**Hand-over after the customer visit: folding lensatic compass**

The customer sells camping gear to hikers and scout groups in Europe and North America. They want a lensatic compass: the user sights a landmark, reads the bearing through a lens without lowering the compass, then walks on that bearing. They will take 200,000 a year.

What they need:

- Folded, it goes in a shirt pocket: 85 x 60 x 32 mm at most, 60 g at most.
- It must not open in the pocket, yet one hand opens it with 12 N or less.
- It hangs steadily on a thumb up to 20 mm wide, which is a thumb in a thin glove.
- The scale is in degrees, in steps of 5° or finer, with a second scale in mils.
- The mark that the bearing is read against lies within 1° of the line of sight.
- After a quarter turn the reading settles within 10 s. It stays free with the case tilted 5°.
- A bearing can be set in the dark, in known steps of 5° or less, and stays set while walking.
- The sights stay at whatever angle the user leaves them.
- Opened out, it survives an occasional knock or push of 8 N on the end of any sight.
- It works from -15 to +50 °C and in rain. It need not survive under water.

The body is to be black, so that it doesn't glare near the eye. The part turned to set a bearing should look like brass.

Factory cost, packed, is to be 5 dollars or less. The customer has been offered metal-bodied compasses above that and turned them down. Processes and suppliers are open.

**Design reasoning**

## What the brief asks of the structure

The knock governs the sights. I take 10 N, a quarter above the brief.

- **Lid, opened flat:** the nose is 63 mm from the hinge and the stops bear from 4 to 6.5 mm from it, 5.3 mm on average. 10 x 63 / 5.3 = 119 N on the stops and on the pin.
- **Lens arm, against its stop:** the tip is 49.5 mm from the pivot. 10 x 40.5 = 405 N mm where the slotted stem begins.
- **Temperature:** filled at 20 °C, anything liquid inside must follow 35 K of cooling and 30 K of heating.

## A round case between two hinges

The lid hinges at one end and carries the front sight, a 0.3 mm wire in a slot. The lens arm hinges at the other and folds under the lid. The case is 54 mm across, which leaves room for a 42.6 mm dial.

Base and lid hold about 15 cm³ of material. Die-cast aluminium at the same walls would add 15 x (2.7 - 1.05) = 25 g and bring the compass to about 71 g. ABS keeps it at 46 g and needs no machining or paint, which serves the cost.

A wire thumb loop on the arm's rivet also locks the case. Its legs spring 0.2 mm past a swelling on each corner of the lid's nose. A separate latch would be one more piece to buy and fit.

## A dial that settles without a bubble

| Option | Result |
|---|---|
| Dry dial | No leaks, but little damping; 10 s is unlikely |
| Oil in a rigid capsule | About 11 ml shrinks by some 330 mm³ net in 35 K. Two clamped faces of 22 mm radius would each move 330 / (2 x π x 22² / 3) = 0.33 mm towards each other, out of 0.75 mm over the hub |
| Oil with a rubber diaphragm | **Chosen.** The faces that set the hub's gap stay still |

The diaphragm lies under the cup's pierced floor, with 1.0 mm of room above and below its middle. Spread over its 18.9 mm free radius, about 340 mm³ (the rubber shrinks too) needs 0.6 mm at the middle as a simple dome and 0.9 mm with clamped edges. A groove in the base vents its dry side.

The card hangs from a glass jewel on a 1 mm pivot. At 8° of tilt the hub's bore clears the pivot by 0.11 mm, the magnet clears the floor by 0.33 mm and the dial clears the wall by 0.37 mm. Upside down, the hub meets the cover after 0.75 mm, while the pivot reaches 3.8 mm into it.

Springs, washers and metal wires near the card are copper alloys, since steel would pull it. Besides the magnet, only the pivot is steel, and it stands on the card's axis.

## Reading and sighting at once

The lens has a focal length of 54 / (2 x 0.49) = 55 mm. With the arm at 45° it is 48 mm from the scale at the dial's far edge, so the eye sees the scale upright and enlarged. Fully raised, at 96°, it is about 75 mm away and no longer works as a magnifier. So the arm must hold at any angle.

Detents would fix a few angles only, and a tight plastic pivot slackens as it creeps. I put a wave washer of 35 N beside each hinge. For the lid, 35 x 0.3 x 1.9 mm x 2 faces gives about 40 N mm, against 2 N mm of its own weight. The washer also draws each sight against one hard face, which keeps it square.

A key on the capsule fixes the index line to the base. Its play, with that of the capsule, is 0.18 mm at 24 mm radius: 0.4°.

## Setting a bearing by feel

The bezel has 120 notches, so each click is 3°. A bronze leaf presses into them from below. A turned brass bezel would weigh about 10 g and cost material and lathe time; plated ABS weighs 1.2 g and gives the look. An open wire ring, sprung into a 0.25 mm groove, holds it in. Bending that wire is cheaper than a screwed ring, and the groove strips off the mould's core.

## Pieces and processes at 200,000 a year

| Piece | Material | Process and what it asks |
|---|---|---|
| Base, lid | ABS | Moulded; 1° draft, side cores for pin holes |
| Lens arm | Polycarbonate | Moulded; slit and slots open along the pull |
| Bezel | ABS | Moulded, brass-plated; notches open at both ends |
| Lens, window, cup, cover, clamp ring, plug | Acrylic | Moulded; gates off seats and welds |
| Dial | Polystyrene | Moulded; 0.2 mm deep marks |
| Diaphragm | NBR, low-temperature grade | Moulded; parted on the rim, off the seal |
| Magnet | O1 steel | Stamped, hardened, blackened |
| Click spring | Phosphor bronze | Progressive stamping |
| Hub | Brass | Turned, tail staked |
| Lid pin, rear rivet | Brass | Cold-headed, hollow tail flared |
| Thumb loop, retaining wire | Hard brass wire | Bent or coiled |

**Bought:** pivot, jewel, nylon sighting wire and three beryllium-copper wave washers.

The arm is polycarbonate because of the knock. 405 N mm on 10.5 mm³ gives 39 MPa in the stem, and I estimate 44 MPa at the crank. ABS yields at about 40, polycarbonate at about 60.

## Order of assembly

1. Cement the jewel in the hub, add dial and magnet, stake, magnetise and balance.
2. Weld the clamp ring over the diaphragm in the cup. Cement in the pivot, set the card on it, and weld on the cover.
3. Fill with degassed oil under vacuum at 20 °C and weld the plug.
4. Cement the capsule in the base and drop in the click spring.
5. Cement the window in the bezel, lay the bezel in and spring the retaining wire over it.
6. Cement the lens in the arm. Fit arm, loop and their washers, and flare the rivet.
7. Stretch the sighting wire in the lid. Lay the last washer at the hinge barrel, fit the lid and flare the pin.
8. Check four headings.

## Check against the brief

| Target | Verdict |
|---|---|
| 85 x 60 x 32 mm | Met: 76 x 54 x 28 mm, over the locked loop's elbows |
| 60 g | Met: 46 g with oil |
| Stays shut, opens at 12 N or less | To be tested; estimate 4 to 9 N |
| 20 mm thumb | Width met: 23 mm between the legs; steadiness to be tested |
| Sighting and reading at once | Fits as drawn: with the arm at 45° and the lid upright, the slit stands 45 to 50 mm up and the lid's slot spans 30 to 60 mm; reading with the eye there to be tested |
| Scales | Met for the ticks: every 2° and 100 mils; the numerals are still to be added in print |
| Mark within 1° of the sights | Index 0.4° as drawn; moulding scatter in the sights, which has the other 0.6°, to be worked out and tested |
| Settles in 10 s | To be tested, also at -15 °C, where the oil is thicker; estimate 6 s |
| Free at 5° tilt | Met: 8° |
| Set in steps of 5° or less | Step met: 3°; feel of the clicks in the dark to be tested |
| Setting stays while walking | To be tested |
| Sights hold any angle | Lid met by calculation; arm and washer scatter to be tested |
| 8 N knock | To be tested. At 10 N: arm 39 to 44 MPa; estimates of 21 MPa in the lid and 28 MPa in the base |
| -15 to +50 °C | Not shown yet: the diaphragm needs up to 0.9 mm of its 1.0 mm, so fill and moulding tolerances must be worked in, and the room deepened if they exceed the 0.1 mm left; seal to be tested |
| Rain | To be tested; the capsule is sealed, the outer case is not. If water stays inside, the base needs a drain, which isn't in the model |
| Black body, brass look | Met: base, lid and arm are black plastic, the bezel is brass-plated |
| 5 dollars | Not costed: pieces, assembly, tooling share and packing must be priced before release. Moulded ABS, the plated bezel, the loop as latch and the wire ring serve it |

**Weak spots, the first still open:**

- With the bezel's play taken up, the click spring rests on it with only about 0.44 N. I wanted 0.5. That is still some 14 times the weight of bezel and window, and more overbend would make the spring take a set. The leaf's width and thickness must be reworked to reach 0.5 N before the walking test.
- Polycarbonate stands far less than 39 MPa under many repeated loads, so the arm takes the 10 N push only occasionally.
- The magnet is balanced for northern dip, so the card would lean in the southern hemisphere.
- The dial has no lock.

design.py (build123d, millimetres) builds the pieces and their assembly, and ends with product, the parts list, where each made piece names the folder of its shop programs. Its other words: bodies: what moves as one, the first standing still; joins: how the copies of a body hold; joints: a tree, each at 0 in the pose drawn; after: joints that move first; holds_by: the pair that keeps a setting, or hand, or load; lifted: off the floor for this move; flexible: thin and springy; stops: copies that meet at the end of a range; order: each copy with the way it comes from, and how far; show: about six seconds of the product at work; bends: pressed aside as the other moves; yearly: how many are made in a year; spec: the ratings, loads, sizes and flows of such a product; turn: leaves its place by turning.

FILE: design.py
"""Lensatic compass: round case, slotted lid, folding lens arm, click bezel and wire thumb loop."""
from math import asin, atan2, cos, degrees, hypot, radians, sin, tan

from build123d import *


DRAFT = 1
SLOPE = tan(radians(DRAFT))
PLAY, GLUE, SNUG = 0.2, 0.1, 0.05  # a side: in running fits, in seats that are cemented, and at keys and spigots
TOUCH = 0.02  # between faces that rub
GATE_SINK = 0.5  # lens and window are gated on a flat this deep, which takes the gate's stub
UP = (Align.CENTER, Align.CENTER, Align.MIN)

# Base
CASE_R, CASE_H, WALL, FLOOR = 27, 14, 2, 1.6
BRACKET_X, BRACKET_W, BRACKET_Z, BRACKET_TOP, CHEEK, BRACKET_FLOOR = -40, 15.5, 4, 12.5, 2, 1.2
RELIEF_W, RELIEF_DEPTH = 4, 0.3
PAD_R, PAD_W = 27.7, 21
REAR_X, REAR_Z = -33.5, 8
HINGE_X, HINGE_W, KNUCKLE_R, LUG_W = 31, 26, 2.6, 4.5
HEEL_X, HEEL_Y, HEEL_Z, HEEL_T = 36, 4, 7.5, 2.2
RIBS, RIB_T, RIB_H = 6, 1.1, 3.5
VENT_L, VENT_W, VENT_DEPTH = 6, 3, 0.4

# Lid pin and rear rivet. Lid, arm and loop each rub on a hard face on the -y side, pressed there by a wave washer sunk in on the other
PIN_D, PIN_HOLE, PIN_HEAD_D, RIVET_HEAD_D, HEAD_H = 2, 2.15, 3, 3.4, 0.7
WASHER_D, WASHER_BORE, WASHER_T, WASHER_GAP = 5, 2.2, 0.25, 0.6
BARREL_Y, KNUCKLE_Y, CRADLE_WALL, CRADLE_W = HINGE_W / 2 - LUG_W - PLAY, 5.5, 0.9, 1.6
RIVET_BORE, RIVET_BORE_L, FLARE_D, FLARE_H = 1.3, 1.2, 3.2, 0.4

# Lid and sighting wire
LID_H, LID_WALL, LID_EDGE, LUG_H, LUG_BACK = 9, 1.5, 2, 6, 1.5
CEILING = LID_H - LID_WALL
SLOT_L, SLOT_W, SLOT_FLARE = 31, 5, 40
NOSE_X, NOSE_W, NOSE_Z, NOSE_ROUND = -32.3, 22.4, 4, 90
CATCH_X, CATCH_Z, CATCH_R, CATCH_H, CATCH_FRONT, CATCH_BITE = -31.35, 7, 1, 1.6, 0.6, 0.2
STEP_Z, STEP_W = 3, 1  # above the bezel the wall is thicker, to carry the lugs
ANCHOR_X, ANCHOR_T, ANCHOR_W, ANCHOR_H, VEE_H = 18.5, 1, 3, 1, 0.8
WIRE_D, BALL_D = 0.3, 0.9
WIRE_Z = CEILING - ANCHOR_H + VEE_H - WIRE_D - TOUCH

# Lens arm, as it lies folded, and lens
STEM_T, STEM_W, FOOT_H, FOOT_X, FOOT_LEAN = 3, 9, 11.5, 5, 6
CRANK_R, CRANK_FILLET = 2.5, 2  # outside and inside, where the stem meets the foot
PADDLE_T, TAPER_FROM, TAPER_TO = 2, 12, 27
PADDLE_L, PADDLE_W, LENS_X, NECK_R = 30, 20, 34.5, 6
SLIT_W, SLIT_L = 0.8, 7
STEM_SLOT_X, STEM_SLOT_W, STEM_SLOT_L, GROOVE_L, GROOVE_Y = 8.5, 1, 12, 5, 2.6
GROOVE_DEPTH, GROOVE_ROUND = 0.5, 0.4
LENS_OPENING, LENS_RING_D, LENS_RING_H = 11.5, 14.5, 0.6
LENS_D, LENS_EDGE, LENS_CURVE, LENS_SEAT = 12.5, 1.2, 54, 0.9  # biconvex, focal length 55 mm
STEM_Z, PADDLE_Z, LENS_Z = FOOT_H - STEM_T, FOOT_H - PADDLE_T, FOOT_H + LENS_RING_H - LENS_SEAT
NOTCH_W, NOTCH_Z = STEM_W + 1, REAR_Z + FOOT_X - STEM_T

# Thumb loop
LOOP_D, LOOP_W, LEG_L, BOW_L, ELBOW, LOOP_R = 2, 25, 19.5, 21, 85, 3
JOG_FROM, JOG_TO = 5.9, 10.2
FLAT_L, EYE_END = 4.2, 2
EYE_ROUND = 0.6  # the wire former crops the eyes square, and tumbling rounds only their corners
FLAT_T, FLAT_W, FLAT_RUN = 0.4 * LOOP_D, 1.96 * LOOP_D, 1.2 * LOOP_D
EYE_Y = BRACKET_W / 2 - (BRACKET_TOP - REAR_Z - 1) * SLOPE
GRIP = 2 * (EYE_Y + FLAT_T)
LID_SEAT, ARM_SEAT, LOOP_SEAT = BARREL_Y - WASHER_GAP, KNUCKLE_Y + WASHER_GAP, EYE_Y - WASHER_GAP  # y of the floors of the washers' pockets
APEX = Vector(LEG_L + BOW_L * cos(radians(ELBOW)), 0, BOW_L * sin(radians(ELBOW)))

# Bezel and window
BEZEL_R, BEZEL_OPENING, BEZEL_Z, BEZEL_TOP = 25, 45.4, 12.2, 16.5
SERRATIONS, SERRATION_W, SERRATION_DEPTH = 120, 1.15, 0.15
BEAD_R, BEAD_Z, BEAD_TOP, GATE_FLAT = 25.55, 12.6, 12.8, 0.3
CLICKS, CLICK_DEPTH, CLICK_W, CLICK_L = 120, 0.35, 0.95, 3
SEAT_R, LEDGE_Z = BEAD_R + PLAY, BEZEL_Z - PLAY
WINDOW_R, WINDOW_T, WINDOW_Z = 23.3, 1, 14.5
MAGNIFIER_X, MAGNIFIER_D, MAGNIFIER_H = 18, 8, 0.6
LINE_W, LINE_DEPTH, LONG_LINE, SHORT_LINE, LINES_APART = 0.4, 0.1, 11, 6, 45
KEY_W, WINDOW_KEY, CAPSULE_KEY, CAPSULE_KEY_H = 2, 0.6, 1.2, 2  # keys set the window's line to a click, and the index to the sights

# Retaining wire: an open ring sprung into the base's groove; the slope of the bezel's bead wedges it further in
RING_D, RING_ARC, RING_FREE_R, RING_GROOVE = 0.7, 350, 31, 0.25
RING_R = SEAT_R + RING_GROOVE - RING_D / 2
RING_Z = BEAD_TOP + BEAD_R - RING_R + hypot(1, 1) * (RING_D / 2 + TOUCH)

# Click spring: a leaf seated at both ends, whose hump presses up into the bezel's notches
SPRING_L, SPRING_SPAN, SPRING_W, SPRING_T, SPRING_X = 16.4, 15, 1.6, 0.2, -23.9
HUMP_H, HUMP_ANGLE, HUMP_R = 0.9, 40, 0.6
SPRING_FREE = 8.5  # degrees of overbend at the crest, so that it still presses when the bezel has taken up its play
HUMP_ENTRY = CLICK_DEPTH - (HUMP_R + SPRING_T) * (hypot(1, 2 * CLICK_DEPTH / CLICK_W) - 1)
SPRING_Z = BEZEL_Z + HUMP_ENTRY - HUMP_H - SPRING_T

# Capsule: thin oil damps the dial; a rubber diaphragm under the cup's pierced floor follows the oil as it shrinks and swells
CAPSULE_R, CAPSULE_WALL, CAPSULE_TOP, CUP_TOP, CUP_UNDER = 23, 1, 13.95, 4.8, 3.7
SEAM_Z = FLOOR + 2 * CAPSULE_WALL
RIDGE_W, RIDGE_H = 0.6, 0.4  # energy directors, which melt into the other piece
PORT_Y, PORT_Z, PORT_D, LAND_D, PLUG_D, PLUG_L = -23.2, 8.7, 3, 6, 5.6, 1.1
CROWN_R, CROWN_FOOT_R, CROWN_H = 12, 18, 0.7  # the floor's middle is raised, to give the diaphragm room
PASSAGES, PASSAGE_R, PASSAGE_D = 4, 15, 3
POST_D, POST_TOP = 3, 6.9
PIVOT_D, PIVOT_HOLE, PIVOT_Z, PIVOT_TIP, PIVOT_CONE, PIVOT_ROUND = 1, 1.04, 4.9, 11.2, 45, 0.05

# Diaphragm and clamp ring, in the cup's foot
HOLLOW_R, DIAPHRAGM_T, SEAL_R = 20.7, 0.8, 0.6
CLAMP_BORE, CLAMP_FLAT_X, CLAMP_ROUND = 37.8, 21.4, 0.3
DIAPHRAGM_Z, REBATE_R = FLOOR + CAPSULE_WALL, CAPSULE_R - CAPSULE_WALL

# Dial, hub, jewel and magnet
DIAL_D, DIAL_T, DIAL_Z, CARD_HOLE = 42.6, 1, 8.3, 3.3
TICK_W, TICK_DEPTH, DEGREE_R, MIL_R = 0.3, 0.2, 20.8, 18
TICKS = [(DEGREE_R, 180, 1.3), (DEGREE_R, 36, 2.2), (MIL_R, 64, 1), (MIL_R, 16, 1.8)]  # radius, count, length
ARROW_TIP, ARROW_L, ARROW_W = 15.5, 7.5, 5.5
PEGS, PEG_D, PEG_HOLE = [(15, 0), (-13, 0)], 1.2, 1.3  # they keep the magnet in line with the arrow, and one way round
HUB_D, HUB_TOP, HUB_ROUND, FLANGE_D, FLANGE_T = 3.2, 12.2, 0.9, 4.8, 0.6
HUB_BORE, JEWEL_SEAT, STAKE_D, STAKE_H = 2.3, 2.05, 4, 0.4
JEWEL_D, JEWEL_H, VEE_DEPTH, VEE_ROUND = 2, 1.2, 0.7, 0.1  # stock vee jewel, 90 degrees
MAGNET_L, MAGNET_W, MAGNET_T, MAGNET_CORNER = 38, 6, 0.5, 1
MAGNET_X = -0.3  # its weight, set toward the south, balances the field's northern dip
JEWEL_Z, MAGNET_Z = PIVOT_TIP - VEE_DEPTH, DIAL_Z - MAGNET_T

LID_OPEN, ARM_OPEN, LOOP_AT, NORTH = 112, 90 + FOOT_LEAN, 193, 119
LOOP_SHUT = degrees(asin((CASE_H + LID_H + LOOP_D / 2 - REAR_Z) / APEX.length) + atan2(APEX.Z, APEX.X))
LOOP_DOWN = 318  # its legs meet the case's lower edge
TILT = 8  # how far the case may lean under the level dial


def rod(d, x, z, y0=-CASE_R, y1=CASE_R):
    """A cylinder across the piece, for knuckles and pin holes."""
    return Solid.make_cylinder(d / 2, y1 - y0, Plane((x, y0, z), z_dir=(0, 1, 0)))


def drafted(outline, start, end):
    """The outline at height start, run up or down to end with draft."""
    plane = Plane((0, 0, start), z_dir=(0, 0, end - start))
    solid = Solid.extrude(Pos(Z=start) * outline.face(), (0, 0, end - start))
    return solid.draft(solid.faces() - solid.faces().filter_by(Plane.XY), plane, DRAFT)


def weld_ridge(r, z):
    """An energy director of radius r that stands on height z."""
    with BuildPart(mode=Mode.PRIVATE) as ridge:
        with BuildSketch(Plane.XZ):
            Polygon((r - RIDGE_W / 2, z), (r + RIDGE_W / 2, z), (r, z + RIDGE_H), align=None)
        revolve(axis=Axis.Z)
    return ridge.part


def make_base():
    bore_r = CASE_R - WALL
    floor_r = bore_r - (LEDGE_Z - FLOOR) * SLOPE
    with BuildPart() as heels:
        with BuildSketch(Plane.XZ):
            Polygon((bore_r, 0), (HINGE_X - 1, HEEL_Z), (HEEL_X, HEEL_Z), (HEEL_X, HEEL_Z + 1), (HINGE_X + KNUCKLE_R, CASE_H), (bore_r, CASE_H), align=None)
        extrude(amount=BARREL_Y, both=True)
        with BuildSketch(Plane.XY.offset(CASE_H)):
            with GridLocations(0, 2 * HEEL_Y, 1, 2):
                Rectangle(4 * HINGE_X, HEEL_T)
        extrude(amount=-CASE_H, taper=DRAFT, mode=Mode.INTERSECT)
        with BuildSketch(Plane((2 * HINGE_X, 0, CASE_H), z_dir=(0, 0, -1))):
            Circle(CASE_R)
        extrude(amount=LID_H, taper=DRAFT, mode=Mode.SUBTRACT)
    with BuildSketch() as bracket:
        Circle(PAD_R)
        Rectangle(2 * PAD_R, PAD_W, align=(Align.MAX, Align.CENTER), mode=Mode.INTERSECT)
        Rectangle(-BRACKET_X, BRACKET_W, align=(Align.MAX, Align.CENTER))
    with BuildSketch() as channel:
        Rectangle(-BRACKET_X - CHEEK, BRACKET_W - 2 * CHEEK, align=(Align.MAX, Align.CENTER))
        Circle(PAD_R, mode=Mode.SUBTRACT)
    with BuildPart() as base:
        with BuildSketch(Plane.XZ) as section:
            Polygon((0, 0), (CASE_R - BRACKET_TOP * SLOPE, 0), (CASE_R, BRACKET_TOP), (CASE_R - (CASE_H - BRACKET_TOP) * SLOPE, CASE_H), (0, CASE_H), align=None)
            fillet(section.vertices().group_by(Axis.Y)[0].sort_by(Axis.X)[-1], 0.9)
        revolve(axis=Axis.Z)
        # bracket on its pad; the raised arm lies in the notch of its end wall
        add(drafted(bracket, BRACKET_TOP, BRACKET_Z))
        add(drafted(channel, BRACKET_TOP, BRACKET_Z + BRACKET_FLOOR), mode=Mode.SUBTRACT)
        with Locations((BRACKET_X, 0, NOTCH_Z)):
            Box(3 * CHEEK, NOTCH_W, CASE_H, align=UP, mode=Mode.SUBTRACT)
        # a relief in the floor passes the gate's stub on the arm's knuckle
        with Locations((REAR_X, 0, BRACKET_Z + BRACKET_FLOOR - RELIEF_DEPTH)):
            Box(RELIEF_W, RELIEF_W, RELIEF_DEPTH, align=UP, mode=Mode.SUBTRACT)
        # a square land for the arm's knuckle, and pockets for the washers of arm and loop
        with Locations((REAR_X, -KNUCKLE_Y - TOUCH, BRACKET_Z + BRACKET_FLOOR)):
            Box(2 * KNUCKLE_R, CHEEK / 2, 2 * KNUCKLE_R, align=(Align.CENTER, Align.MAX, Align.MIN))
        with BuildSketch(Plane.XZ):
            SlotCenterPoint((REAR_X, BRACKET_TOP), (REAR_X, REAR_Z), 2 * KNUCKLE_R)
        extrude(amount=-ARM_SEAT, mode=Mode.SUBTRACT)
        add(rod(2 * KNUCKLE_R, REAR_X, REAR_Z, LOOP_SEAT, BRACKET_W / 2), mode=Mode.SUBTRACT)
        # hinge barrel on its web
        with BuildSketch(Plane.XZ):
            with Locations((HINGE_X, CASE_H)):
                Circle(KNUCKLE_R)
                Rectangle(HINGE_X - bore_r + 2, KNUCKLE_R, align=(Align.MAX, Align.MAX))
        extrude(amount=BARREL_Y, both=True)
        # two heels stop the lid near its top when it lies flat, and a cradle centres its washer
        add(heels)
        with BuildSketch(Plane.XZ.offset(-BARREL_Y).shift_origin((HINGE_X, BARREL_Y, CASE_H))):
            Circle(KNUCKLE_R + CRADLE_WALL)
            split(bisect_by=Plane.XZ)
        extrude(amount=CRADLE_W)
        add(rod(2 * KNUCKLE_R, HINGE_X, CASE_H, LID_SEAT, BARREL_Y), mode=Mode.SUBTRACT)
        # bore, with the bezel's ledge and the retaining wire's groove, shallow enough to strip off the core
        with BuildSketch(Plane.XZ):
            Polygon((0, FLOOR), (floor_r - 0.5, FLOOR), (floor_r, FLOOR + 0.5), (bore_r, LEDGE_Z), (SEAT_R, LEDGE_Z), (SEAT_R, CASE_H), (0, CASE_H), align=None)
            with Locations((RING_R, RING_Z)):
                Circle(RING_D / 2)
        revolve(axis=Axis.Z, mode=Mode.SUBTRACT)
        # ribs that centre the capsule, and two more that take its key
        with BuildSketch(Plane.XY.offset(FLOOR)):
            with PolarLocations(CAPSULE_R + GLUE, RIBS, 180 / RIBS):
                Rectangle(2.5, RIB_T, align=(Align.MIN, Align.CENTER))
            with Locations((CAPSULE_R + GLUE, 0)), GridLocations(0, KEY_W + 2 * SNUG + RIB_T, 1, 2):
                Rectangle(2.5, RIB_T, align=(Align.MIN, Align.CENTER))
        extrude(amount=RIB_H, taper=DRAFT)
        # a groove under the capsule's foot lets the air beneath the diaphragm breathe
        with Locations((-CAPSULE_R - 1, 0, FLOOR - VENT_DEPTH)):
            Box(VENT_L, VENT_W, VENT_DEPTH, align=(Align.MIN, Align.CENTER, Align.MIN), mode=Mode.SUBTRACT)
        # pockets in two posts seat the click spring's ends, and the wall is relieved under its span
        with BuildSketch(Plane.XY.offset(FLOOR)):
            with Locations((SPRING_X + 0.7, 0)), GridLocations(0, SPRING_L + 0.6, 1, 2):
                Rectangle(2.6, 2.2)
        extrude(amount=LEDGE_Z - FLOOR, taper=DRAFT)
        for length, floor in ((SPRING_L + 2 * PLAY, SPRING_Z), (SPRING_SPAN, SPRING_Z - 1)):
            with Locations((SPRING_X, 0, floor)):
                Box(SPRING_W + 2 * GLUE, length, CASE_H, align=UP, mode=Mode.SUBTRACT)
        add([rod(PIN_HOLE, HINGE_X, CASE_H), rod(PIN_HOLE, REAR_X, REAR_Z)], mode=Mode.SUBTRACT)
    return base.part


def nose_outline(inset=0):
    with BuildSketch(mode=Mode.PRIVATE) as nose:
        with Locations((NOSE_X + NOSE_ROUND, 0)):
            Circle(NOSE_ROUND - inset)
        Rectangle(2 * CASE_R, NOSE_W - 2 * inset, align=(Align.MAX, Align.CENTER), mode=Mode.INTERSECT)
        fillet(nose.vertices(), 0.8)
    return nose.sketch


CATCHES = [(CATCH_X, side * ((LOOP_W - LOOP_D) / 2 + CATCH_BITE - CATCH_R)) for side in (1, -1)]


def make_lid():
    """Shut, with its rim on z = 0."""
    rise = LUG_H - KNUCKLE_R
    with BuildPart() as lugs:
        with BuildSketch(Plane.XZ):
            SlotCenterPoint((HINGE_X - LUG_BACK / 2, rise / 2), (HINGE_X, 0), 2 * KNUCKLE_R)
            with Locations((HINGE_X - LUG_BACK, 0)):
                Rectangle(HINGE_X / 2, LUG_H, align=(Align.MAX, Align.MIN))
        extrude(amount=HINGE_W, both=True)
        with BuildSketch():
            with GridLocations(0, HINGE_W - LUG_W, 1, 2):
                Rectangle(4 * HINGE_X, LUG_W)
        extrude(amount=LID_H, both=True, taper=DRAFT, mode=Mode.INTERSECT)
        face = rod(WASHER_D, HINGE_X, 0, BARREL_Y + TOUCH, BARREL_Y + 1)  # square to the pin
        add([face, face.mirror(Plane.XZ)])
    with BuildSketch() as lug_core:
        with Locations((HINGE_X - KNUCKLE_R - 0.3, (HINGE_W - LUG_W) / 2)):
            Rectangle(HINGE_X / 4, LUG_W - 2 * LID_WALL, align=(Align.MAX, Align.CENTER))
        Circle(CASE_R + 0.1, mode=Mode.SUBTRACT)
    with BuildPart() as room:
        with BuildSketch():
            Circle(CASE_R - LID_WALL)
        extrude(amount=STEP_Z, taper=DRAFT)
        with BuildSketch():
            Circle(CASE_R - LID_WALL - STEP_W)
        extrude(amount=CEILING, taper=DRAFT)
        fillet(room.edges().sort_by(Axis.Z)[-1], 0.8)
        add(drafted(nose_outline(LID_WALL), 0, CEILING))
    with BuildPart() as lid:
        with BuildSketch():
            Circle(CASE_R)
        extrude(amount=LID_H, taper=DRAFT)
        fillet(lid.edges().sort_by(Axis.Z)[-1], LID_EDGE)
        nose = drafted(nose_outline(), NOSE_Z, LID_H)
        add([nose.chamfer(0.4, None, nose.edges().group_by(Axis.Z)[-1]), lugs.part])
        pocket = drafted(lug_core, 0, LUG_H - 2)
        add([pocket, pocket.mirror(Plane.XZ)], mode=Mode.SUBTRACT)
        # the loop's legs spring over a swelling of each corner of the nose
        with BuildSketch(Plane.XY.offset(CATCH_Z)):
            with Locations(*CATCHES):
                Circle(CATCH_R)
            split(bisect_by=Plane.YZ.offset(CATCH_X - CATCH_FRONT))
        extrude(amount=CATCH_H)
        add(room, mode=Mode.SUBTRACT)
        # sighting slot, flared toward the eye
        with BuildSketch(Plane.XY.offset(LID_H)):
            Rectangle(SLOT_L, SLOT_W)
        extrude(amount=-LID_WALL, mode=Mode.SUBTRACT)
        flare = LID_WALL - 0.5
        with BuildSketch(Plane.XY.offset(CEILING)):
            Rectangle(*[size + 2 * flare * tan(radians(SLOT_FLARE)) for size in (SLOT_L, SLOT_W)])
        extrude(amount=flare, taper=SLOT_FLARE, mode=Mode.SUBTRACT)
        # the wire's anchors, each with a vee that centres it
        with BuildSketch(Plane.YZ.shift_origin((0, 0, CEILING - ANCHOR_H)).offset(ANCHOR_X - ANCHOR_T / 2)):
            Rectangle(ANCHOR_W, ANCHOR_H, align=(Align.CENTER, Align.MIN))
            Triangle(a=2 * VEE_H * tan(radians(30)), B=60, C=60, align=(Align.CENTER, Align.MIN), mode=Mode.SUBTRACT)
        mirror(extrude(amount=ANCHOR_T), about=Plane.YZ)
        add(rod(PIN_HOLE, HINGE_X, 0), mode=Mode.SUBTRACT)
    return lid.part


def make_sighting_wire():
    """Its ends are melted to balls 3% short of this length and hooked behind the anchors, so that it stays taut in heat, frost and wet."""
    length = 2 * ANCHOR_X + ANCHOR_T + BALL_D
    with BuildPart() as wire:
        Cylinder(WIRE_D / 2, length, rotation=(0, 90, 0))
        with GridLocations(length, 0, 2, 1):
            Sphere(BALL_D / 2, rotation=(0, 90, 0))
    return wire.part


def foot_face(x, z):
    """The point at height z of the foot's face that passes x from the pivot."""
    return x / cos(radians(FOOT_LEAN)) + z * tan(radians(FOOT_LEAN)), z

def make_lens_arm():
    """Folded, about its pivot."""
    back = FOOT_X - STEM_T
    with BuildPart() as arm:
        with BuildSketch(Plane.XZ) as side:
            Polygon((0, 0), foot_face(FOOT_X, 0), foot_face(FOOT_X, STEM_Z), (STEM_SLOT_X, STEM_Z), (STEM_SLOT_X, FOOT_H),
                    foot_face(back, FOOT_H), foot_face(back, KNUCKLE_R), (0, KNUCKLE_R), align=None)
            fillet(side.vertices().group_by(Axis.Y)[-1].sort_by(Axis.X)[0], CRANK_R)
            fillet(side.vertices().group_by(Axis.Y)[0].sort_by(Axis.X)[-1], 1.5)
            fillet(side.vertices().sort_by_distance(foot_face(FOOT_X, STEM_Z))[0], CRANK_FILLET)
        extrude(amount=STEM_W, both=True)
        with BuildSketch():
            Rectangle(LENS_X, STEM_W + 2 * STEM_Z * SLOPE)
        extrude(amount=FOOT_H, taper=DRAFT, mode=Mode.INTERSECT)
        add(rod(2 * KNUCKLE_R, 0, 0, -KNUCKLE_Y, KNUCKLE_Y))
        with BuildSketch(Plane.XY.offset(STEM_Z)) as paddle:
            with Locations((LENS_X, 0)):
                Ellipse(PADDLE_L / 2, PADDLE_W / 2)
                Rectangle(LENS_X - STEM_SLOT_X, STEM_W, align=(Align.MAX, Align.CENTER))
            fillet(paddle.vertices().group_by(Axis.X)[1], NECK_R)
        extrude(amount=STEM_T)
        # the stem rests on the bezel, and thins from there to the paddle
        with BuildSketch(Plane.XZ):
            Polygon((TAPER_FROM, STEM_Z), (2 * LENS_X, STEM_Z), (2 * LENS_X, PADDLE_Z), (TAPER_TO, PADDLE_Z), align=None)
        extrude(amount=PADDLE_W, both=True, mode=Mode.SUBTRACT)
        with Locations((LENS_X, 0, PADDLE_Z)):
            Cylinder(LENS_RING_D / 2, PADDLE_T + LENS_RING_H, align=UP)
            Cylinder(LENS_OPENING / 2, 2 * PADDLE_T, align=UP, mode=Mode.SUBTRACT)
            Cylinder(LENS_D / 2 + GLUE, LENS_Z - PADDLE_Z, align=UP, mode=Mode.SUBTRACT)
        # sighting slit; the stem's slot, with a short groove on each side
        with BuildSketch(Plane.XY.offset(FOOT_H)):
            with Locations((LENS_X + PADDLE_L / 2, 0)):
                SlotOverall(2 * SLIT_L, SLIT_W)
            with Locations((STEM_SLOT_X + STEM_SLOT_L / 2, 0)):
                SlotOverall(STEM_SLOT_L, STEM_SLOT_W)
        extrude(amount=-STEM_T, mode=Mode.SUBTRACT)
        with BuildSketch(Plane.XY.offset(FOOT_H)):
            with Locations((STEM_SLOT_X + GROOVE_L / 2, 0)), GridLocations(0, 2 * GROOVE_Y, 1, 2):
                SlotOverall(GROOVE_L, STEM_SLOT_W)
        extrude(amount=-GROOVE_DEPTH, mode=Mode.SUBTRACT)
        fillet(arm.edges(Select.LAST).group_by(Axis.Z)[0], GROOVE_ROUND)
        add(rod(PIN_HOLE, 0, 0), mode=Mode.SUBTRACT)
    return arm.part


def make_lens():
    """Its flat rim, which bears on the arm's shoulder, lies on z = 0."""
    r = LENS_OPENING / 2 - 0.1
    sag = r * r / (2 * LENS_CURVE)
    with BuildPart() as lens:
        with BuildSketch(Plane.XZ):
            with BuildLine():
                TangentArc((0, sag), (r, 0), tangent=(1, 0))
                Polyline((r, 0), (LENS_D / 2, 0), (LENS_D / 2, -LENS_EDGE), (r, -LENS_EDGE))
                TangentArc((0, -LENS_EDGE - sag), (r, -LENS_EDGE), tangent=(1, 0))
                Line((0, sag), (0, -LENS_EDGE - sag))
            make_face()
        revolve(axis=Axis.Z)
        split(bisect_by=Plane.YZ.offset(LENS_D / 2 - GATE_SINK), keep=Keep.BOTTOM)  # the gate's flat, behind the arm's shoulder
    return lens.part


# half of the loop's centre line, from the eye's end to where the bow starts to curve
LOOP_CORNERS = [Vector(-EYE_END, -EYE_Y - LOOP_D / 2), Vector(JOG_FROM, -EYE_Y - LOOP_D / 2), Vector(JOG_TO, -LOOP_W / 2), Vector(LEG_L, -LOOP_W / 2),
                APEX - Vector(cos(radians(ELBOW)), 1, sin(radians(ELBOW))) * LOOP_W / 2]


def make_thumb_loop():
    """About its pivot, with the legs along x."""
    end, *corners = LOOP_CORNERS
    start = end + Vector(FLAT_L + FLAT_RUN, 0)
    with BuildPart() as loop:
        with BuildLine() as path:
            FilletPolyline(start, *corners, radius=LOOP_R)
            TangentArc(corners[-1], APEX, tangent=corners[-1] - corners[-2])
        with BuildSketch(Plane(start, z_dir=(1, 0, 0))):
            Circle(LOOP_D / 2)
        sweep(path=path.line)
        with BuildSketch(Plane.YZ.offset(FLAT_L - EYE_END)) as flat:
            with Locations((-EYE_Y - FLAT_T / 2, 0)):
                Rectangle(FLAT_T, FLAT_W)
        with BuildSketch(Plane.YZ.offset(start.X)):
            with Locations((start.Y, 0)):
                Circle(LOOP_D / 2)
        loft()
        extrude(flat.sketch, -FLAT_L)
        fillet(loop.edges().filter_by(Axis.Y).group_by(Axis.X)[0], EYE_ROUND)
        add(rod(PIN_HOLE, 0, 0), mode=Mode.SUBTRACT)
        mirror(about=Plane.XZ)
    return loop.part


def headed_pin(length, head_d):
    """The head bears on z = 0 and the shank points to -z."""
    with BuildPart(mode=Mode.PRIVATE) as pin:
        Cylinder(head_d / 2, HEAD_H, align=UP)
        fillet(pin.edges().sort_by(Axis.Z)[-1], HEAD_H - 0.2)
        with Locations((0, 0, -length)):
            Cylinder(PIN_D / 2, length, align=UP)
    return pin.part


def flared_pin(grip, head_d):
    """A semi-tubular rivet, as set."""
    with BuildPart(mode=Mode.PRIVATE) as rivet:
        add(headed_pin(grip, head_d))
        with Locations((0, 0, -grip - FLARE_H)):
            Cylinder(FLARE_D / 2, FLARE_H, align=UP)
            fillet(rivet.edges().sort_by(Axis.Z)[0], FLARE_H - 0.1)
            Cylinder(RIVET_BORE / 2, FLARE_H + RIVET_BORE_L, align=UP, mode=Mode.SUBTRACT)
    return rivet.part


def make_lid_pin():
    return flared_pin(HINGE_W, PIN_HEAD_D)


def make_rear_rivet():
    return flared_pin(GRIP, RIVET_HEAD_D)


def make_wave_washer():
    """As fitted, with the ends of its one wave on z = 0."""
    r, rise = WASHER_D / 2, WASHER_GAP + 2 * TOUCH - WASHER_T
    bend_r = (r * r + rise * rise) / (2 * rise)
    with BuildPart() as washer:
        with BuildSketch(Plane.XZ):
            with Locations((0, rise - bend_r)):
                Circle(bend_r + WASHER_T)
                Circle(bend_r, mode=Mode.SUBTRACT)
        extrude(amount=WASHER_D, both=True)
        Cylinder(r, WASHER_D, mode=Mode.INTERSECT)
        Hole(WASHER_BORE / 2)
    return washer.part


def make_bezel():
    bore_r, seat = WINDOW_R + GLUE, WINDOW_Z + WINDOW_T
    with BuildPart() as serration:
        with BuildSketch(Plane.YZ):
            with BuildLine():
                flute = ThreePointArc((-SERRATION_W / 2, SERRATION_DEPTH), (0, 0), (SERRATION_W / 2, SERRATION_DEPTH))
                Polyline(flute @ 1, (0, 1), flute @ 0)
            make_face()
        extrude(amount=1.3, both=True)
    with BuildPart() as notch:
        with BuildSketch(Plane.YZ):
            Polygon((-CLICK_W / 2, 0), (CLICK_W / 2, 0), (0, CLICK_DEPTH), align=None)
        extrude(amount=CLICK_L)
    with BuildPart() as bezel:
        with BuildSketch(Plane.XZ) as section:
            Polygon((bore_r + (seat - BEZEL_Z) * SLOPE, BEZEL_Z), (BEAD_R - 0.2, BEZEL_Z), (BEAD_R, BEAD_Z), (BEAD_R, BEAD_TOP), (BEZEL_R, BEAD_TOP + BEAD_R - BEZEL_R),
                    (BEZEL_R, BEZEL_TOP), (BEZEL_OPENING / 2, BEZEL_TOP), (BEZEL_OPENING / 2, seat), (bore_r, seat), align=None)
            top = section.vertices().group_by(Axis.Y)[-1].sort_by(Axis.X)
            fillet(top[1], 1)
            fillet(top[0], 0.7)
        revolve(axis=Axis.Z)
        with Locations((0, 0, BEZEL_TOP - SERRATION_DEPTH)), PolarLocations(BEZEL_R - 1.2, SERRATIONS):
            add(serration, mode=Mode.SUBTRACT)
        # notches for the click spring run right out under the bead, so that its hump drops in wherever the bezel lies in its play
        with Locations((0, 0, BEZEL_Z)), PolarLocations(bore_r - 0.5, CLICKS):
            add(notch, mode=Mode.SUBTRACT)
        # a flat keeps the gate's stub off the seat; the window's key stands under the lip
        split(bisect_by=Plane.YZ.offset(BEAD_R - GATE_FLAT), keep=Keep.BOTTOM)
        with Locations((-bore_r, 0, WINDOW_Z)):
            Box(2 * WINDOW_KEY, KEY_W, WINDOW_T, align=UP)
    return bezel.part


def make_retaining_wire():
    """As fitted, starting on +x."""
    with BuildPart() as wire:
        with BuildSketch(Plane.XZ):
            with Locations((RING_R, 0)):
                Circle(RING_D / 2)
        revolve(axis=Axis.Z, revolution_arc=RING_ARC)
    return wire.part


def make_window():
    with BuildPart() as window:
        Cylinder(WINDOW_R, WINDOW_T, align=UP)
        split(bisect_by=Plane.YZ.offset(WINDOW_R - GATE_SINK), keep=Keep.BOTTOM)  # the gate's flat, under the bezel's lip
        with BuildSketch(Plane.XZ.shift_origin((MAGNIFIER_X, 0, WINDOW_T))):
            with BuildLine():
                TangentArc((0, MAGNIFIER_H), (MAGNIFIER_D / 2, 0), tangent=(1, 0))
                Polyline((MAGNIFIER_D / 2, 0), (0, 0), (0, MAGNIFIER_H))
            make_face()
        revolve(axis=Axis((MAGNIFIER_X, 0, 0), (0, 0, 1)))
        with BuildSketch():
            for angle, length in ((0, LONG_LINE), (-LINES_APART, SHORT_LINE)):
                with PolarLocations(BEZEL_OPENING / 2, 1, angle):
                    Rectangle(length, LINE_W, align=(Align.MAX, Align.CENTER))
        extrude(amount=LINE_DEPTH, mode=Mode.SUBTRACT)
        with Locations((-WINDOW_R, 0, 0)):
            Box(2 * WINDOW_KEY, KEY_W + 2 * SNUG, WINDOW_T, align=UP, mode=Mode.SUBTRACT)
    return window.part


HUMP_MID_R = HUMP_R + SPRING_T / 2
HUMP_PEAK = HUMP_H + HUMP_MID_R * (1 / cos(radians(HUMP_ANGLE)) - 1)
HUMP_RUN = HUMP_PEAK / tan(radians(HUMP_ANGLE))


def make_click_spring():
    """Along y, with the underside of its ends on z = 0."""
    corners = [(-SPRING_L / 2, 0), (-HUMP_RUN, 0), (0, HUMP_PEAK), (HUMP_RUN, 0), (SPRING_L / 2, 0)]
    with BuildPart() as spring:
        with BuildLine(Plane.YZ.shift_origin((0, 0, SPRING_T / 2))) as path:
            FilletPolyline(*corners, radius=HUMP_MID_R)
        with BuildSketch(Plane.XZ.offset(SPRING_L / 2)):
            Rectangle(SPRING_W, SPRING_T, align=(Align.CENTER, Align.MIN))
        sweep(path=path.line)
    return spring.part


def capsule_wall(r, z):
    """The point at height z of a wall that has radius r at the seam."""
    return r - (z - SEAM_Z) * SLOPE, z


def make_capsule_cup():
    """Its skirt centres the cover before the weld. Its floor carries the pivot and has oil on both sides, so no pressure bends it."""
    skirt_r = CAPSULE_R - CAPSULE_WALL - SNUG
    hole_r, post_r, crown_top = PIVOT_HOLE / 2, POST_D / 2, CUP_TOP + CROWN_H
    with BuildPart() as cup:
        with BuildSketch(Plane.XZ) as section:
            Polygon((0, CUP_UNDER + CROWN_H), (CROWN_R, CUP_UNDER + CROWN_H), (CROWN_FOOT_R, CUP_UNDER), (HOLLOW_R, CUP_UNDER), (HOLLOW_R, DIAPHRAGM_Z),
                    (REBATE_R, DIAPHRAGM_Z), (REBATE_R, FLOOR), (CAPSULE_R, FLOOR), (CAPSULE_R, SEAM_Z), (skirt_r, SEAM_Z), capsule_wall(skirt_r, CUP_TOP),
                    (CROWN_FOOT_R, CUP_TOP), (CROWN_R, crown_top), (post_r, crown_top), (post_r, POST_TOP), (hole_r, POST_TOP), (hole_r, PIVOT_Z), (0, PIVOT_Z), align=None)
            fillet(section.vertices().filter_by(lambda corner: corner.X > hole_r and SEAM_Z < corner.Y < POST_TOP), 0.5)
            fillet(section.vertices().sort_by_distance((REBATE_R, DIAPHRAGM_Z))[0], CLAMP_ROUND)
        revolve(axis=Axis.Z)
        add(weld_ridge(CAPSULE_R - CAPSULE_WALL / 2, SEAM_Z))
        # passages to the diaphragm, near its rim, where it can't shut them
        with PolarLocations(PASSAGE_R, PASSAGES):
            Hole(PASSAGE_D / 2)
    return cup.part


def make_diaphragm():
    """As moulded, with its flat side on z = 0. The clamp ring squeezes its bead against the cup's floor."""
    r = HOLLOW_R - PLAY
    with BuildPart() as diaphragm:
        with BuildSketch(Plane.XZ):
            Rectangle(r, DIAPHRAGM_T, align=Align.MIN)
            with Locations((r - SEAL_R, DIAPHRAGM_T)):
                Circle(SEAL_R)
        revolve(axis=Axis.Z)
    return diaphragm.part


def make_clamp_ring():
    """Welded down to the shoulder in the cup's foot, which sets the squeeze of the diaphragm's bead."""
    with BuildPart() as ring:
        Cylinder(REBATE_R - PLAY, CAPSULE_WALL, align=UP)
        Hole(CLAMP_BORE / 2)
        fillet(ring.edges().group_by(Axis.Z)[-1], CLAMP_ROUND)
        split(bisect_by=Plane.YZ.offset(CLAMP_FLAT_X), keep=Keep.BOTTOM)  # a flat keeps the gate's stub off the cup
        add(weld_ridge((HOLLOW_R + CLAMP_FLAT_X) / 2, CAPSULE_WALL))
    return ring.part


def make_capsule_cover():
    inner_r, under = CAPSULE_R - CAPSULE_WALL, CAPSULE_TOP - CAPSULE_WALL
    with BuildPart() as cover:
        with BuildSketch(Plane.XZ) as section:
            Polygon((0, under), capsule_wall(inner_r, under), (inner_r, SEAM_Z), (CAPSULE_R, SEAM_Z), capsule_wall(CAPSULE_R, CAPSULE_TOP), (0, CAPSULE_TOP), align=None)
            fillet(section.vertices().filter_by(lambda corner: corner.X > 0 and corner.Y > SEAM_Z), 0.5)
        revolve(axis=Axis.Z)
        # the fixed index, and under it the key that sets it in line with the sights
        with Locations((inner_r - LONG_LINE / 2, 0, CAPSULE_TOP - LINE_DEPTH)):
            Box(LONG_LINE, LINE_W, LINE_DEPTH, align=UP, mode=Mode.SUBTRACT)
        with Locations((CAPSULE_R + CAPSULE_KEY, 0, SEAM_Z)):
            Box(CAPSULE_KEY + CAPSULE_WALL / 2, KEY_W, CAPSULE_KEY_H, align=(Align.MAX, Align.CENTER, Align.MIN))
        # fill port, in a flat land for the plug's head
        add(rod(LAND_D, 0, PORT_Z, PORT_Y, PORT_Y + CAPSULE_WALL))
        add(rod(PORT_D, 0, PORT_Z, PORT_Y, 0), mode=Mode.SUBTRACT)
    return cover.part


def make_fill_plug():
    """Its head is welded on the cover's land, on z = 0, and its stem keeps the oil off the weld."""
    with BuildPart() as plug:
        Cylinder(PLUG_D / 2, CAPSULE_WALL, align=(Align.CENTER, Align.CENTER, Align.MAX))
        Cylinder(PORT_D / 2 - TOUCH, PLUG_L, align=UP)
        chamfer(plug.edges().sort_by(Axis.Z)[-1], 0.2)
        add(weld_ridge((PLUG_D + PORT_D) / 4, 0))
    return plug.part


PIVOT_L, PIVOT_SLANT = PIVOT_TIP - PIVOT_Z, radians(PIVOT_CONE / 2)
PIVOT_NOSE = Vector(PIVOT_ROUND * cos(PIVOT_SLANT), PIVOT_L - PIVOT_ROUND * (1 - sin(PIVOT_SLANT)))
PIVOT_SHOULDER = Vector(PIVOT_D / 2, PIVOT_NOSE.Y - (PIVOT_D / 2 - PIVOT_NOSE.X) / tan(PIVOT_SLANT))


def make_pivot():
    with BuildPart() as pivot:
        with BuildSketch(Plane.XZ):
            with BuildLine():
                Polyline((0, PIVOT_L), (0, 0), (PIVOT_D / 2, 0), PIVOT_SHOULDER, PIVOT_NOSE)
                TangentArc((0, PIVOT_L), PIVOT_NOSE, tangent=(1, 0))
            make_face()
        revolve(axis=Axis.Z)
    return pivot.part


def make_jewel():
    """The vee's mouth lies on z = 0."""
    flank = Vector(VEE_ROUND * sin(radians(45)), VEE_DEPTH - VEE_ROUND * (1 - cos(radians(45))))
    with BuildPart() as jewel:
        with BuildSketch(Plane.XZ):
            with BuildLine():
                TangentArc((0, VEE_DEPTH), flank, tangent=(1, 0))
                Polyline(flank, (flank.X + flank.Y, 0), (JEWEL_D / 2, 0), (JEWEL_D / 2, JEWEL_H), (0, JEWEL_H), (0, VEE_DEPTH))
            make_face()
        revolve(axis=Axis.Z)
    return jewel.part


def make_hub(tail_d=STAKE_D, tail_h=STAKE_H):
    """As staked under the magnet."""
    r, end, seat = HUB_D / 2, MAGNET_Z - tail_h, DIAL_Z + DIAL_T
    with BuildPart() as hub:
        with BuildSketch(Plane.XZ) as section:
            Polygon((0, end), (r, end), (r, seat), (FLANGE_D / 2, seat), (FLANGE_D / 2, seat + FLANGE_T), (r, seat + FLANGE_T), (r, HUB_TOP), (0, HUB_TOP), align=None)
            fillet(section.vertices().group_by(Axis.Y)[-1].sort_by(Axis.X)[-1], HUB_ROUND)
        revolve(axis=Axis.Z)
        with Locations((0, 0, end)):
            Cylinder(tail_d / 2, tail_h, align=UP)
            Cylinder(HUB_BORE / 2, JEWEL_Z - end, align=UP, mode=Mode.SUBTRACT)
            Cylinder(JEWEL_SEAT / 2, JEWEL_Z + JEWEL_H - end, align=UP, mode=Mode.SUBTRACT)
    return hub.part


def make_dial():
    """Degrees in twos outside, mils in hundreds inside, and the north arrow on +x."""
    neck, tail = ARROW_TIP - 0.55 * ARROW_L, ARROW_TIP - ARROW_L
    arrow = [(neck, ARROW_W / 2), (neck, ARROW_W / 4), (tail, ARROW_W / 4)]
    with BuildPart() as dial:
        Cylinder(DIAL_D / 2, DIAL_T, align=UP)
        Hole(CARD_HOLE / 2)
        with Locations((0, 0, -MAGNET_T)), Locations(*PEGS):
            Cylinder(PEG_D / 2, MAGNET_T, align=UP)
        with BuildSketch(Plane.XY.offset(DIAL_T)):
            for r, count, length in TICKS:
                with PolarLocations(r, count):
                    Rectangle(length, TICK_W, align=(Align.MAX, Align.CENTER))
            Polygon((ARROW_TIP, 0), *arrow, *[(x, -y) for x, y in reversed(arrow)], align=None)
        extrude(amount=-TICK_DEPTH, mode=Mode.SUBTRACT)
    return dial.part


def make_magnet():
    """High-carbon steel, hardened right through and magnetised along x to about 0.05 A m2."""
    with BuildPart() as magnet:
        with BuildSketch():
            with Locations((MAGNET_X, 0)):
                RectangleRounded(MAGNET_L, MAGNET_W, MAGNET_CORNER)
            Circle(CARD_HOLE / 2, mode=Mode.SUBTRACT)
            with Locations(*PEGS):
                Circle(PEG_HOLE / 2, mode=Mode.SUBTRACT)
        extrude(amount=MAGNET_T)
    return magnet.part

if __name__ == "__main__":
    lid_at = Pos(HINGE_X, 0, CASE_H) * Rot(0, LID_OPEN, 0) * Pos(-HINGE_X, 0, 0)
    arm_at = Pos(REAR_X, 0, REAR_Z) * Rot(0, -ARM_OPEN, 0)
    washers = [((HINGE_X, LID_SEAT, CASE_H), -90), ((REAR_X, ARM_SEAT, REAR_Z), 90), ((REAR_X, LOOP_SEAT, REAR_Z), -90)]
    assembly = Compound(children=[
        Pos() * make_base(),  # Base-1
        lid_at * make_lid(),  # Lid-1
        lid_at * Pos(0, 0, WIRE_Z) * make_sighting_wire(),  # Sighting wire-1
        lid_at * Pos(HINGE_X, -HINGE_W / 2, 0) * Rot(90, 0, 0) * make_lid_pin(),  # Lid pin-1
        arm_at * make_lens_arm(),  # Lens arm-1
        arm_at * Pos(LENS_X, 0, LENS_Z) * make_lens(),  # Lens-1
        Pos(REAR_X, 0, REAR_Z) * Rot(0, -LOOP_AT, 0) * Rot(180, 0, 0) * make_thumb_loop(),  # Thumb loop-1
        Pos(REAR_X, GRIP / 2, REAR_Z) * Rot(-90, 0, 0) * make_rear_rivet(),  # Rear rivet-1
        Pos() * make_bezel(),  # Bezel-1
        Pos(0, 0, WINDOW_Z) * make_window(),  # Window-1
        Pos(0, 0, RING_Z) * Rot(Z=(360 - RING_ARC) / 2) * make_retaining_wire(),  # Retaining wire-1
        Pos(SPRING_X, 0, SPRING_Z) * make_click_spring(),  # Click spring-1
        Pos() * make_capsule_cup(),  # Capsule cup-1
        Pos() * make_capsule_cover(),  # Capsule cover-1
        Pos(0, 0, DIAPHRAGM_Z) * make_diaphragm(),  # Diaphragm-1
        Pos(0, 0, FLOOR) * make_clamp_ring(),  # Clamp ring-1
        Pos(0, PORT_Y, PORT_Z) * Rot(-90, 0, 0) * make_fill_plug(),  # Fill plug-1
        Pos(0, 0, PIVOT_Z) * make_pivot(),  # Pivot-1
        Pos() * make_hub(),  # Hub-1
        Pos(0, 0, JEWEL_Z) * make_jewel(),  # Jewel-1
        Pos(0, 0, DIAL_Z) * Rot(Z=NORTH) * make_dial(),  # Dial-1
        Pos(0, 0, MAGNET_Z) * Rot(Z=NORTH) * make_magnet(),  # Magnet-1
        *[Pos(seat) * Rot(X=facing) * make_wave_washer() for seat, facing in washers],  # Wave washer
    ])


def piece(name, material, finish, **more):
    return {name: {"folder": name.lower().replace(" ", "_"), "material": material, "finish": finish, **more}}


def put(copy, way, travel):
    return {"put": [copy], "from": list(way), "travel": travel}


ABOVE, BELOW, ACROSS = (0, 0, 1), (0, 0, -1), (0, 1, 0)
LID_INSIDE = (-sin(radians(LID_OPEN)), 0, -cos(radians(LID_OPEN)))
ARM_UNDERSIDE = (sin(radians(ARM_OPEN)), 0, -cos(radians(ARM_OPEN)))
REAR = [REAR_X, 0, REAR_Z]

product = {
    "name": "Lensatic compass",
    "yearly": 200000,
    "pieces": {
        **piece("Base", "ABS", "black plastic"),
        **piece("Lid", "ABS", "black plastic"),
        **piece("Lid pin", "brass C260", "brass", set=True),
        **piece("Lens arm", "PC", "black plastic"),
        **piece("Lens", "acrylic", "clear"),
        **piece("Thumb loop", "brass C260", "brass", flexible=True),  # hard-drawn wire
        **piece("Rear rivet", "brass C260", "brass", set=True),
        **piece("Bezel", "ABS", "brass"),
        **piece("Window", "acrylic", "clear"),
        **piece("Retaining wire", "brass C260", "brass", flexible=True),
        **piece("Click spring", "phosphor bronze", "phosphor bronze", flexible=True),
        **piece("Capsule cup", "acrylic", "clear"),  # full of 5 cSt silicone oil, 11 ml, which is no piece here
        **piece("Capsule cover", "acrylic", "clear"),
        **piece("Diaphragm", "rubber NBR", "black rubber"),  # 50 Shore A, a grade for -40 C; peroxide-cured and free of plasticiser, to spare the brass and the acrylic
        **piece("Clamp ring", "acrylic", "clear"),
        **piece("Fill plug", "acrylic", "clear"),
        **piece("Hub", "brass C260", "brass", set=True),
        **piece("Dial", "PS", "black plastic"),
        **piece("Magnet", "tool steel O1", "blackened steel"),
        "Pivot": {"bought": "instrument pivot 1 x 6.3, hardened, 45 degree point ground and lapped to R0.05", "material": "stainless steel 420", "finish": "stainless steel"},
        "Jewel": {"bought": "glass vee jewel 2 x 1.2, 90 degrees, R0.1", "material": "glass", "finish": "clear"},
        "Sighting wire": {"bought": "nylon monofilament 0.3", "material": "PA6", "finish": "black plastic"},
        "Wave washer": {"bought": "light wave washer 5 x 2.2 x 0.25, free height 0.9, 35 N at 0.6", "material": "beryllium copper",  # steel would pull the card
                        "finish": "phosphor bronze", "flexible": True},
    },
    "bodies": {
        "case": ["Base-1"],
        "lid": ["Lid-1", "Sighting wire-1", "Lid pin-1"],
        "arm": ["Lens arm-1", "Lens-1"],
        "loop": ["Thumb loop-1"],
        "bezel": ["Bezel-1", "Window-1"],
        "card": ["Hub-1", "Jewel-1", "Dial-1", "Magnet-1"],
    },
    "joins": [
        ["Capsule cup-1", "Base-1", "glue"],
        ["Capsule cover-1", "Capsule cup-1", "weld"],
        ["Clamp ring-1", "Capsule cup-1", "weld"],
        ["Clamp ring-1", "Base-1", "glue"],
        ["Fill plug-1", "Capsule cover-1", "weld"],
        ["Pivot-1", "Capsule cup-1", "glue"],
        ["Jewel-1", "Hub-1", "glue"],
        ["Hub-1", "Magnet-1", "stake"],
        ["Window-1", "Bezel-1", "glue"],
        ["Retaining wire-1", "Base-1", "snap"],
        ["Lens-1", "Lens arm-1", "glue"],
        ["Sighting wire-1", "Lid-1", "glue"],
        ["Lid pin-1", "Lid-1", "stake"],
    ],
    "joints": [
        {"name": "arm", "type": "hinge", "on": "case", "moves": "arm", "at": REAR, "axis": ACROSS, "range": [0, ARM_OPEN],
         "holds_by": ["Wave washer-2", "Lens arm-1"]},
        {"name": "lid", "type": "hinge", "on": "case", "moves": "lid", "at": [HINGE_X, 0, CASE_H], "axis": ACROSS, "range": [-LID_OPEN, 180 - LID_OPEN],
         "after": {"arm": ARM_OPEN}, "holds_by": ["Wave washer-1", "Lid-1"]},
        {"name": "loop", "type": "hinge", "on": "case", "moves": "loop", "at": REAR, "axis": ACROSS, "range": [LOOP_AT - LOOP_DOWN, LOOP_AT - LOOP_SHUT],
         "after": {"arm": ARM_OPEN, "lid": -LID_OPEN}, "holds_by": ["Wave washer-3", "Thumb loop-1"], "lifted": True},
        {"name": "bezel", "type": "hinge", "on": "case", "moves": "bezel", "at": [0, 0, BEAD_TOP], "axis": ABOVE, "holds_by": ["Click spring-1", "Bezel-1"]},
        # the card turns all round with no stop; its weight levels it and the Earth's field turns it
        {"name": "dial", "type": "ball", "on": "case", "moves": "card", "at": [0, 0, PIVOT_TIP], "axis": ABOVE,
         "range": {"tilt": [-TILT, TILT], "lean": [-TILT, TILT], "turn": [-180, 180]}, "holds_by": "load"},
    ],
    "stops": [
        {"joint": "arm", "at": 0, "between": ["Lens arm-1", "Base-1"]},
        {"joint": "arm", "at": ARM_OPEN, "between": ["Lens arm-1", "Bezel-1"]},
        {"joint": "lid", "at": -LID_OPEN, "between": ["Lid-1", "Base-1"]},
        {"joint": "lid", "at": 180 - LID_OPEN, "between": ["Lid-1", "Base-1"]},
        {"joint": "loop", "at": LOOP_AT - LOOP_SHUT, "between": ["Thumb loop-1", "Lid-1"]},
        {"joint": "loop", "at": LOOP_AT - LOOP_DOWN, "between": ["Thumb loop-1", "Base-1"]},
    ],
    "bends": [["Click spring-1", "Bezel-1"], ["Thumb loop-1", "Lid-1"]],
    "order": [
        {"put": ["Base-1"]},
        # the staked card is magnetised in a coil, north to the arrow, and the welded capsule is filled under vacuum at 20 C, its diaphragm held flat, before its plug goes in
        {"group": "card", "steps": [{"put": ["Hub-1"]}, put("Jewel-1", BELOW, 10), put("Dial-1", BELOW, 10), put("Magnet-1", BELOW, 10)]},
        {"group": "capsule", "steps": [{"put": ["Capsule cup-1"]}, put("Diaphragm-1", BELOW, 10), put("Clamp ring-1", BELOW, 10), put("Pivot-1", ABOVE, 15),
                                       put("@card", ABOVE, 15), put("Capsule cover-1", ABOVE, 15), put("Fill plug-1", (0, -1, 0), 10)]},
        put("@capsule", ABOVE, 20),
        put("Click spring-1", ABOVE, 15),
        {"group": "ring", "steps": [{"put": ["Bezel-1"]}, put("Window-1", BELOW, 10)]},
        put("@ring", ABOVE, 15),
        put("Retaining wire-1", ABOVE, 10),
        {"group": "sight", "steps": [{"put": ["Lens arm-1"]}, put("Lens-1", ARM_UNDERSIDE, 10)]},
        put("Wave washer-2", ABOVE, 15),
        put("@sight", ABOVE, 20),
        put("Wave washer-3", ACROSS, 10),
        put("Thumb loop-1", (-1, 0, 0), 25),
        put("Rear rivet-1", ACROSS, 25),
        {"group": "cover", "steps": [{"put": ["Lid-1"]}, put("Sighting wire-1", LID_INSIDE, 15)]},
        put("Wave washer-1", ABOVE, 15),
        put("@cover", ABOVE, 20),
        put("Lid pin-1", (0, -1, 0), 35),
    ],
    "show": [
        {"move": {"dial.turn": -140}, "seconds": 0.8},
        {"move": {"dial.turn": -NORTH, "lid": 90 - LID_OPEN, "arm": 45}, "seconds": 0.8},
        {"move": {"bezel": 90, "dial.turn": 90 - NORTH}, "seconds": 1},
        {"move": {"arm": ARM_OPEN}, "seconds": 0.5},
        {"move": {"lid": -LID_OPEN}, "seconds": 0.7},
        {"move": {"loop": LOOP_AT - LOOP_SHUT}, "seconds": 0.7},
        {"move": {"loop": 0}, "seconds": 0.5},
        {"move": {"lid": 0}, "seconds": 0.6},
        {"move": {"arm": 0}, "seconds": 0.5},
    ],
    "spec": {"size": [None, 2 * CASE_R, None], "grams": 36,  # dry; the oil adds 10
             "loads": [{"joint": "lid", "newtons": 10}, {"joint": "arm", "newtons": 10}]},
}
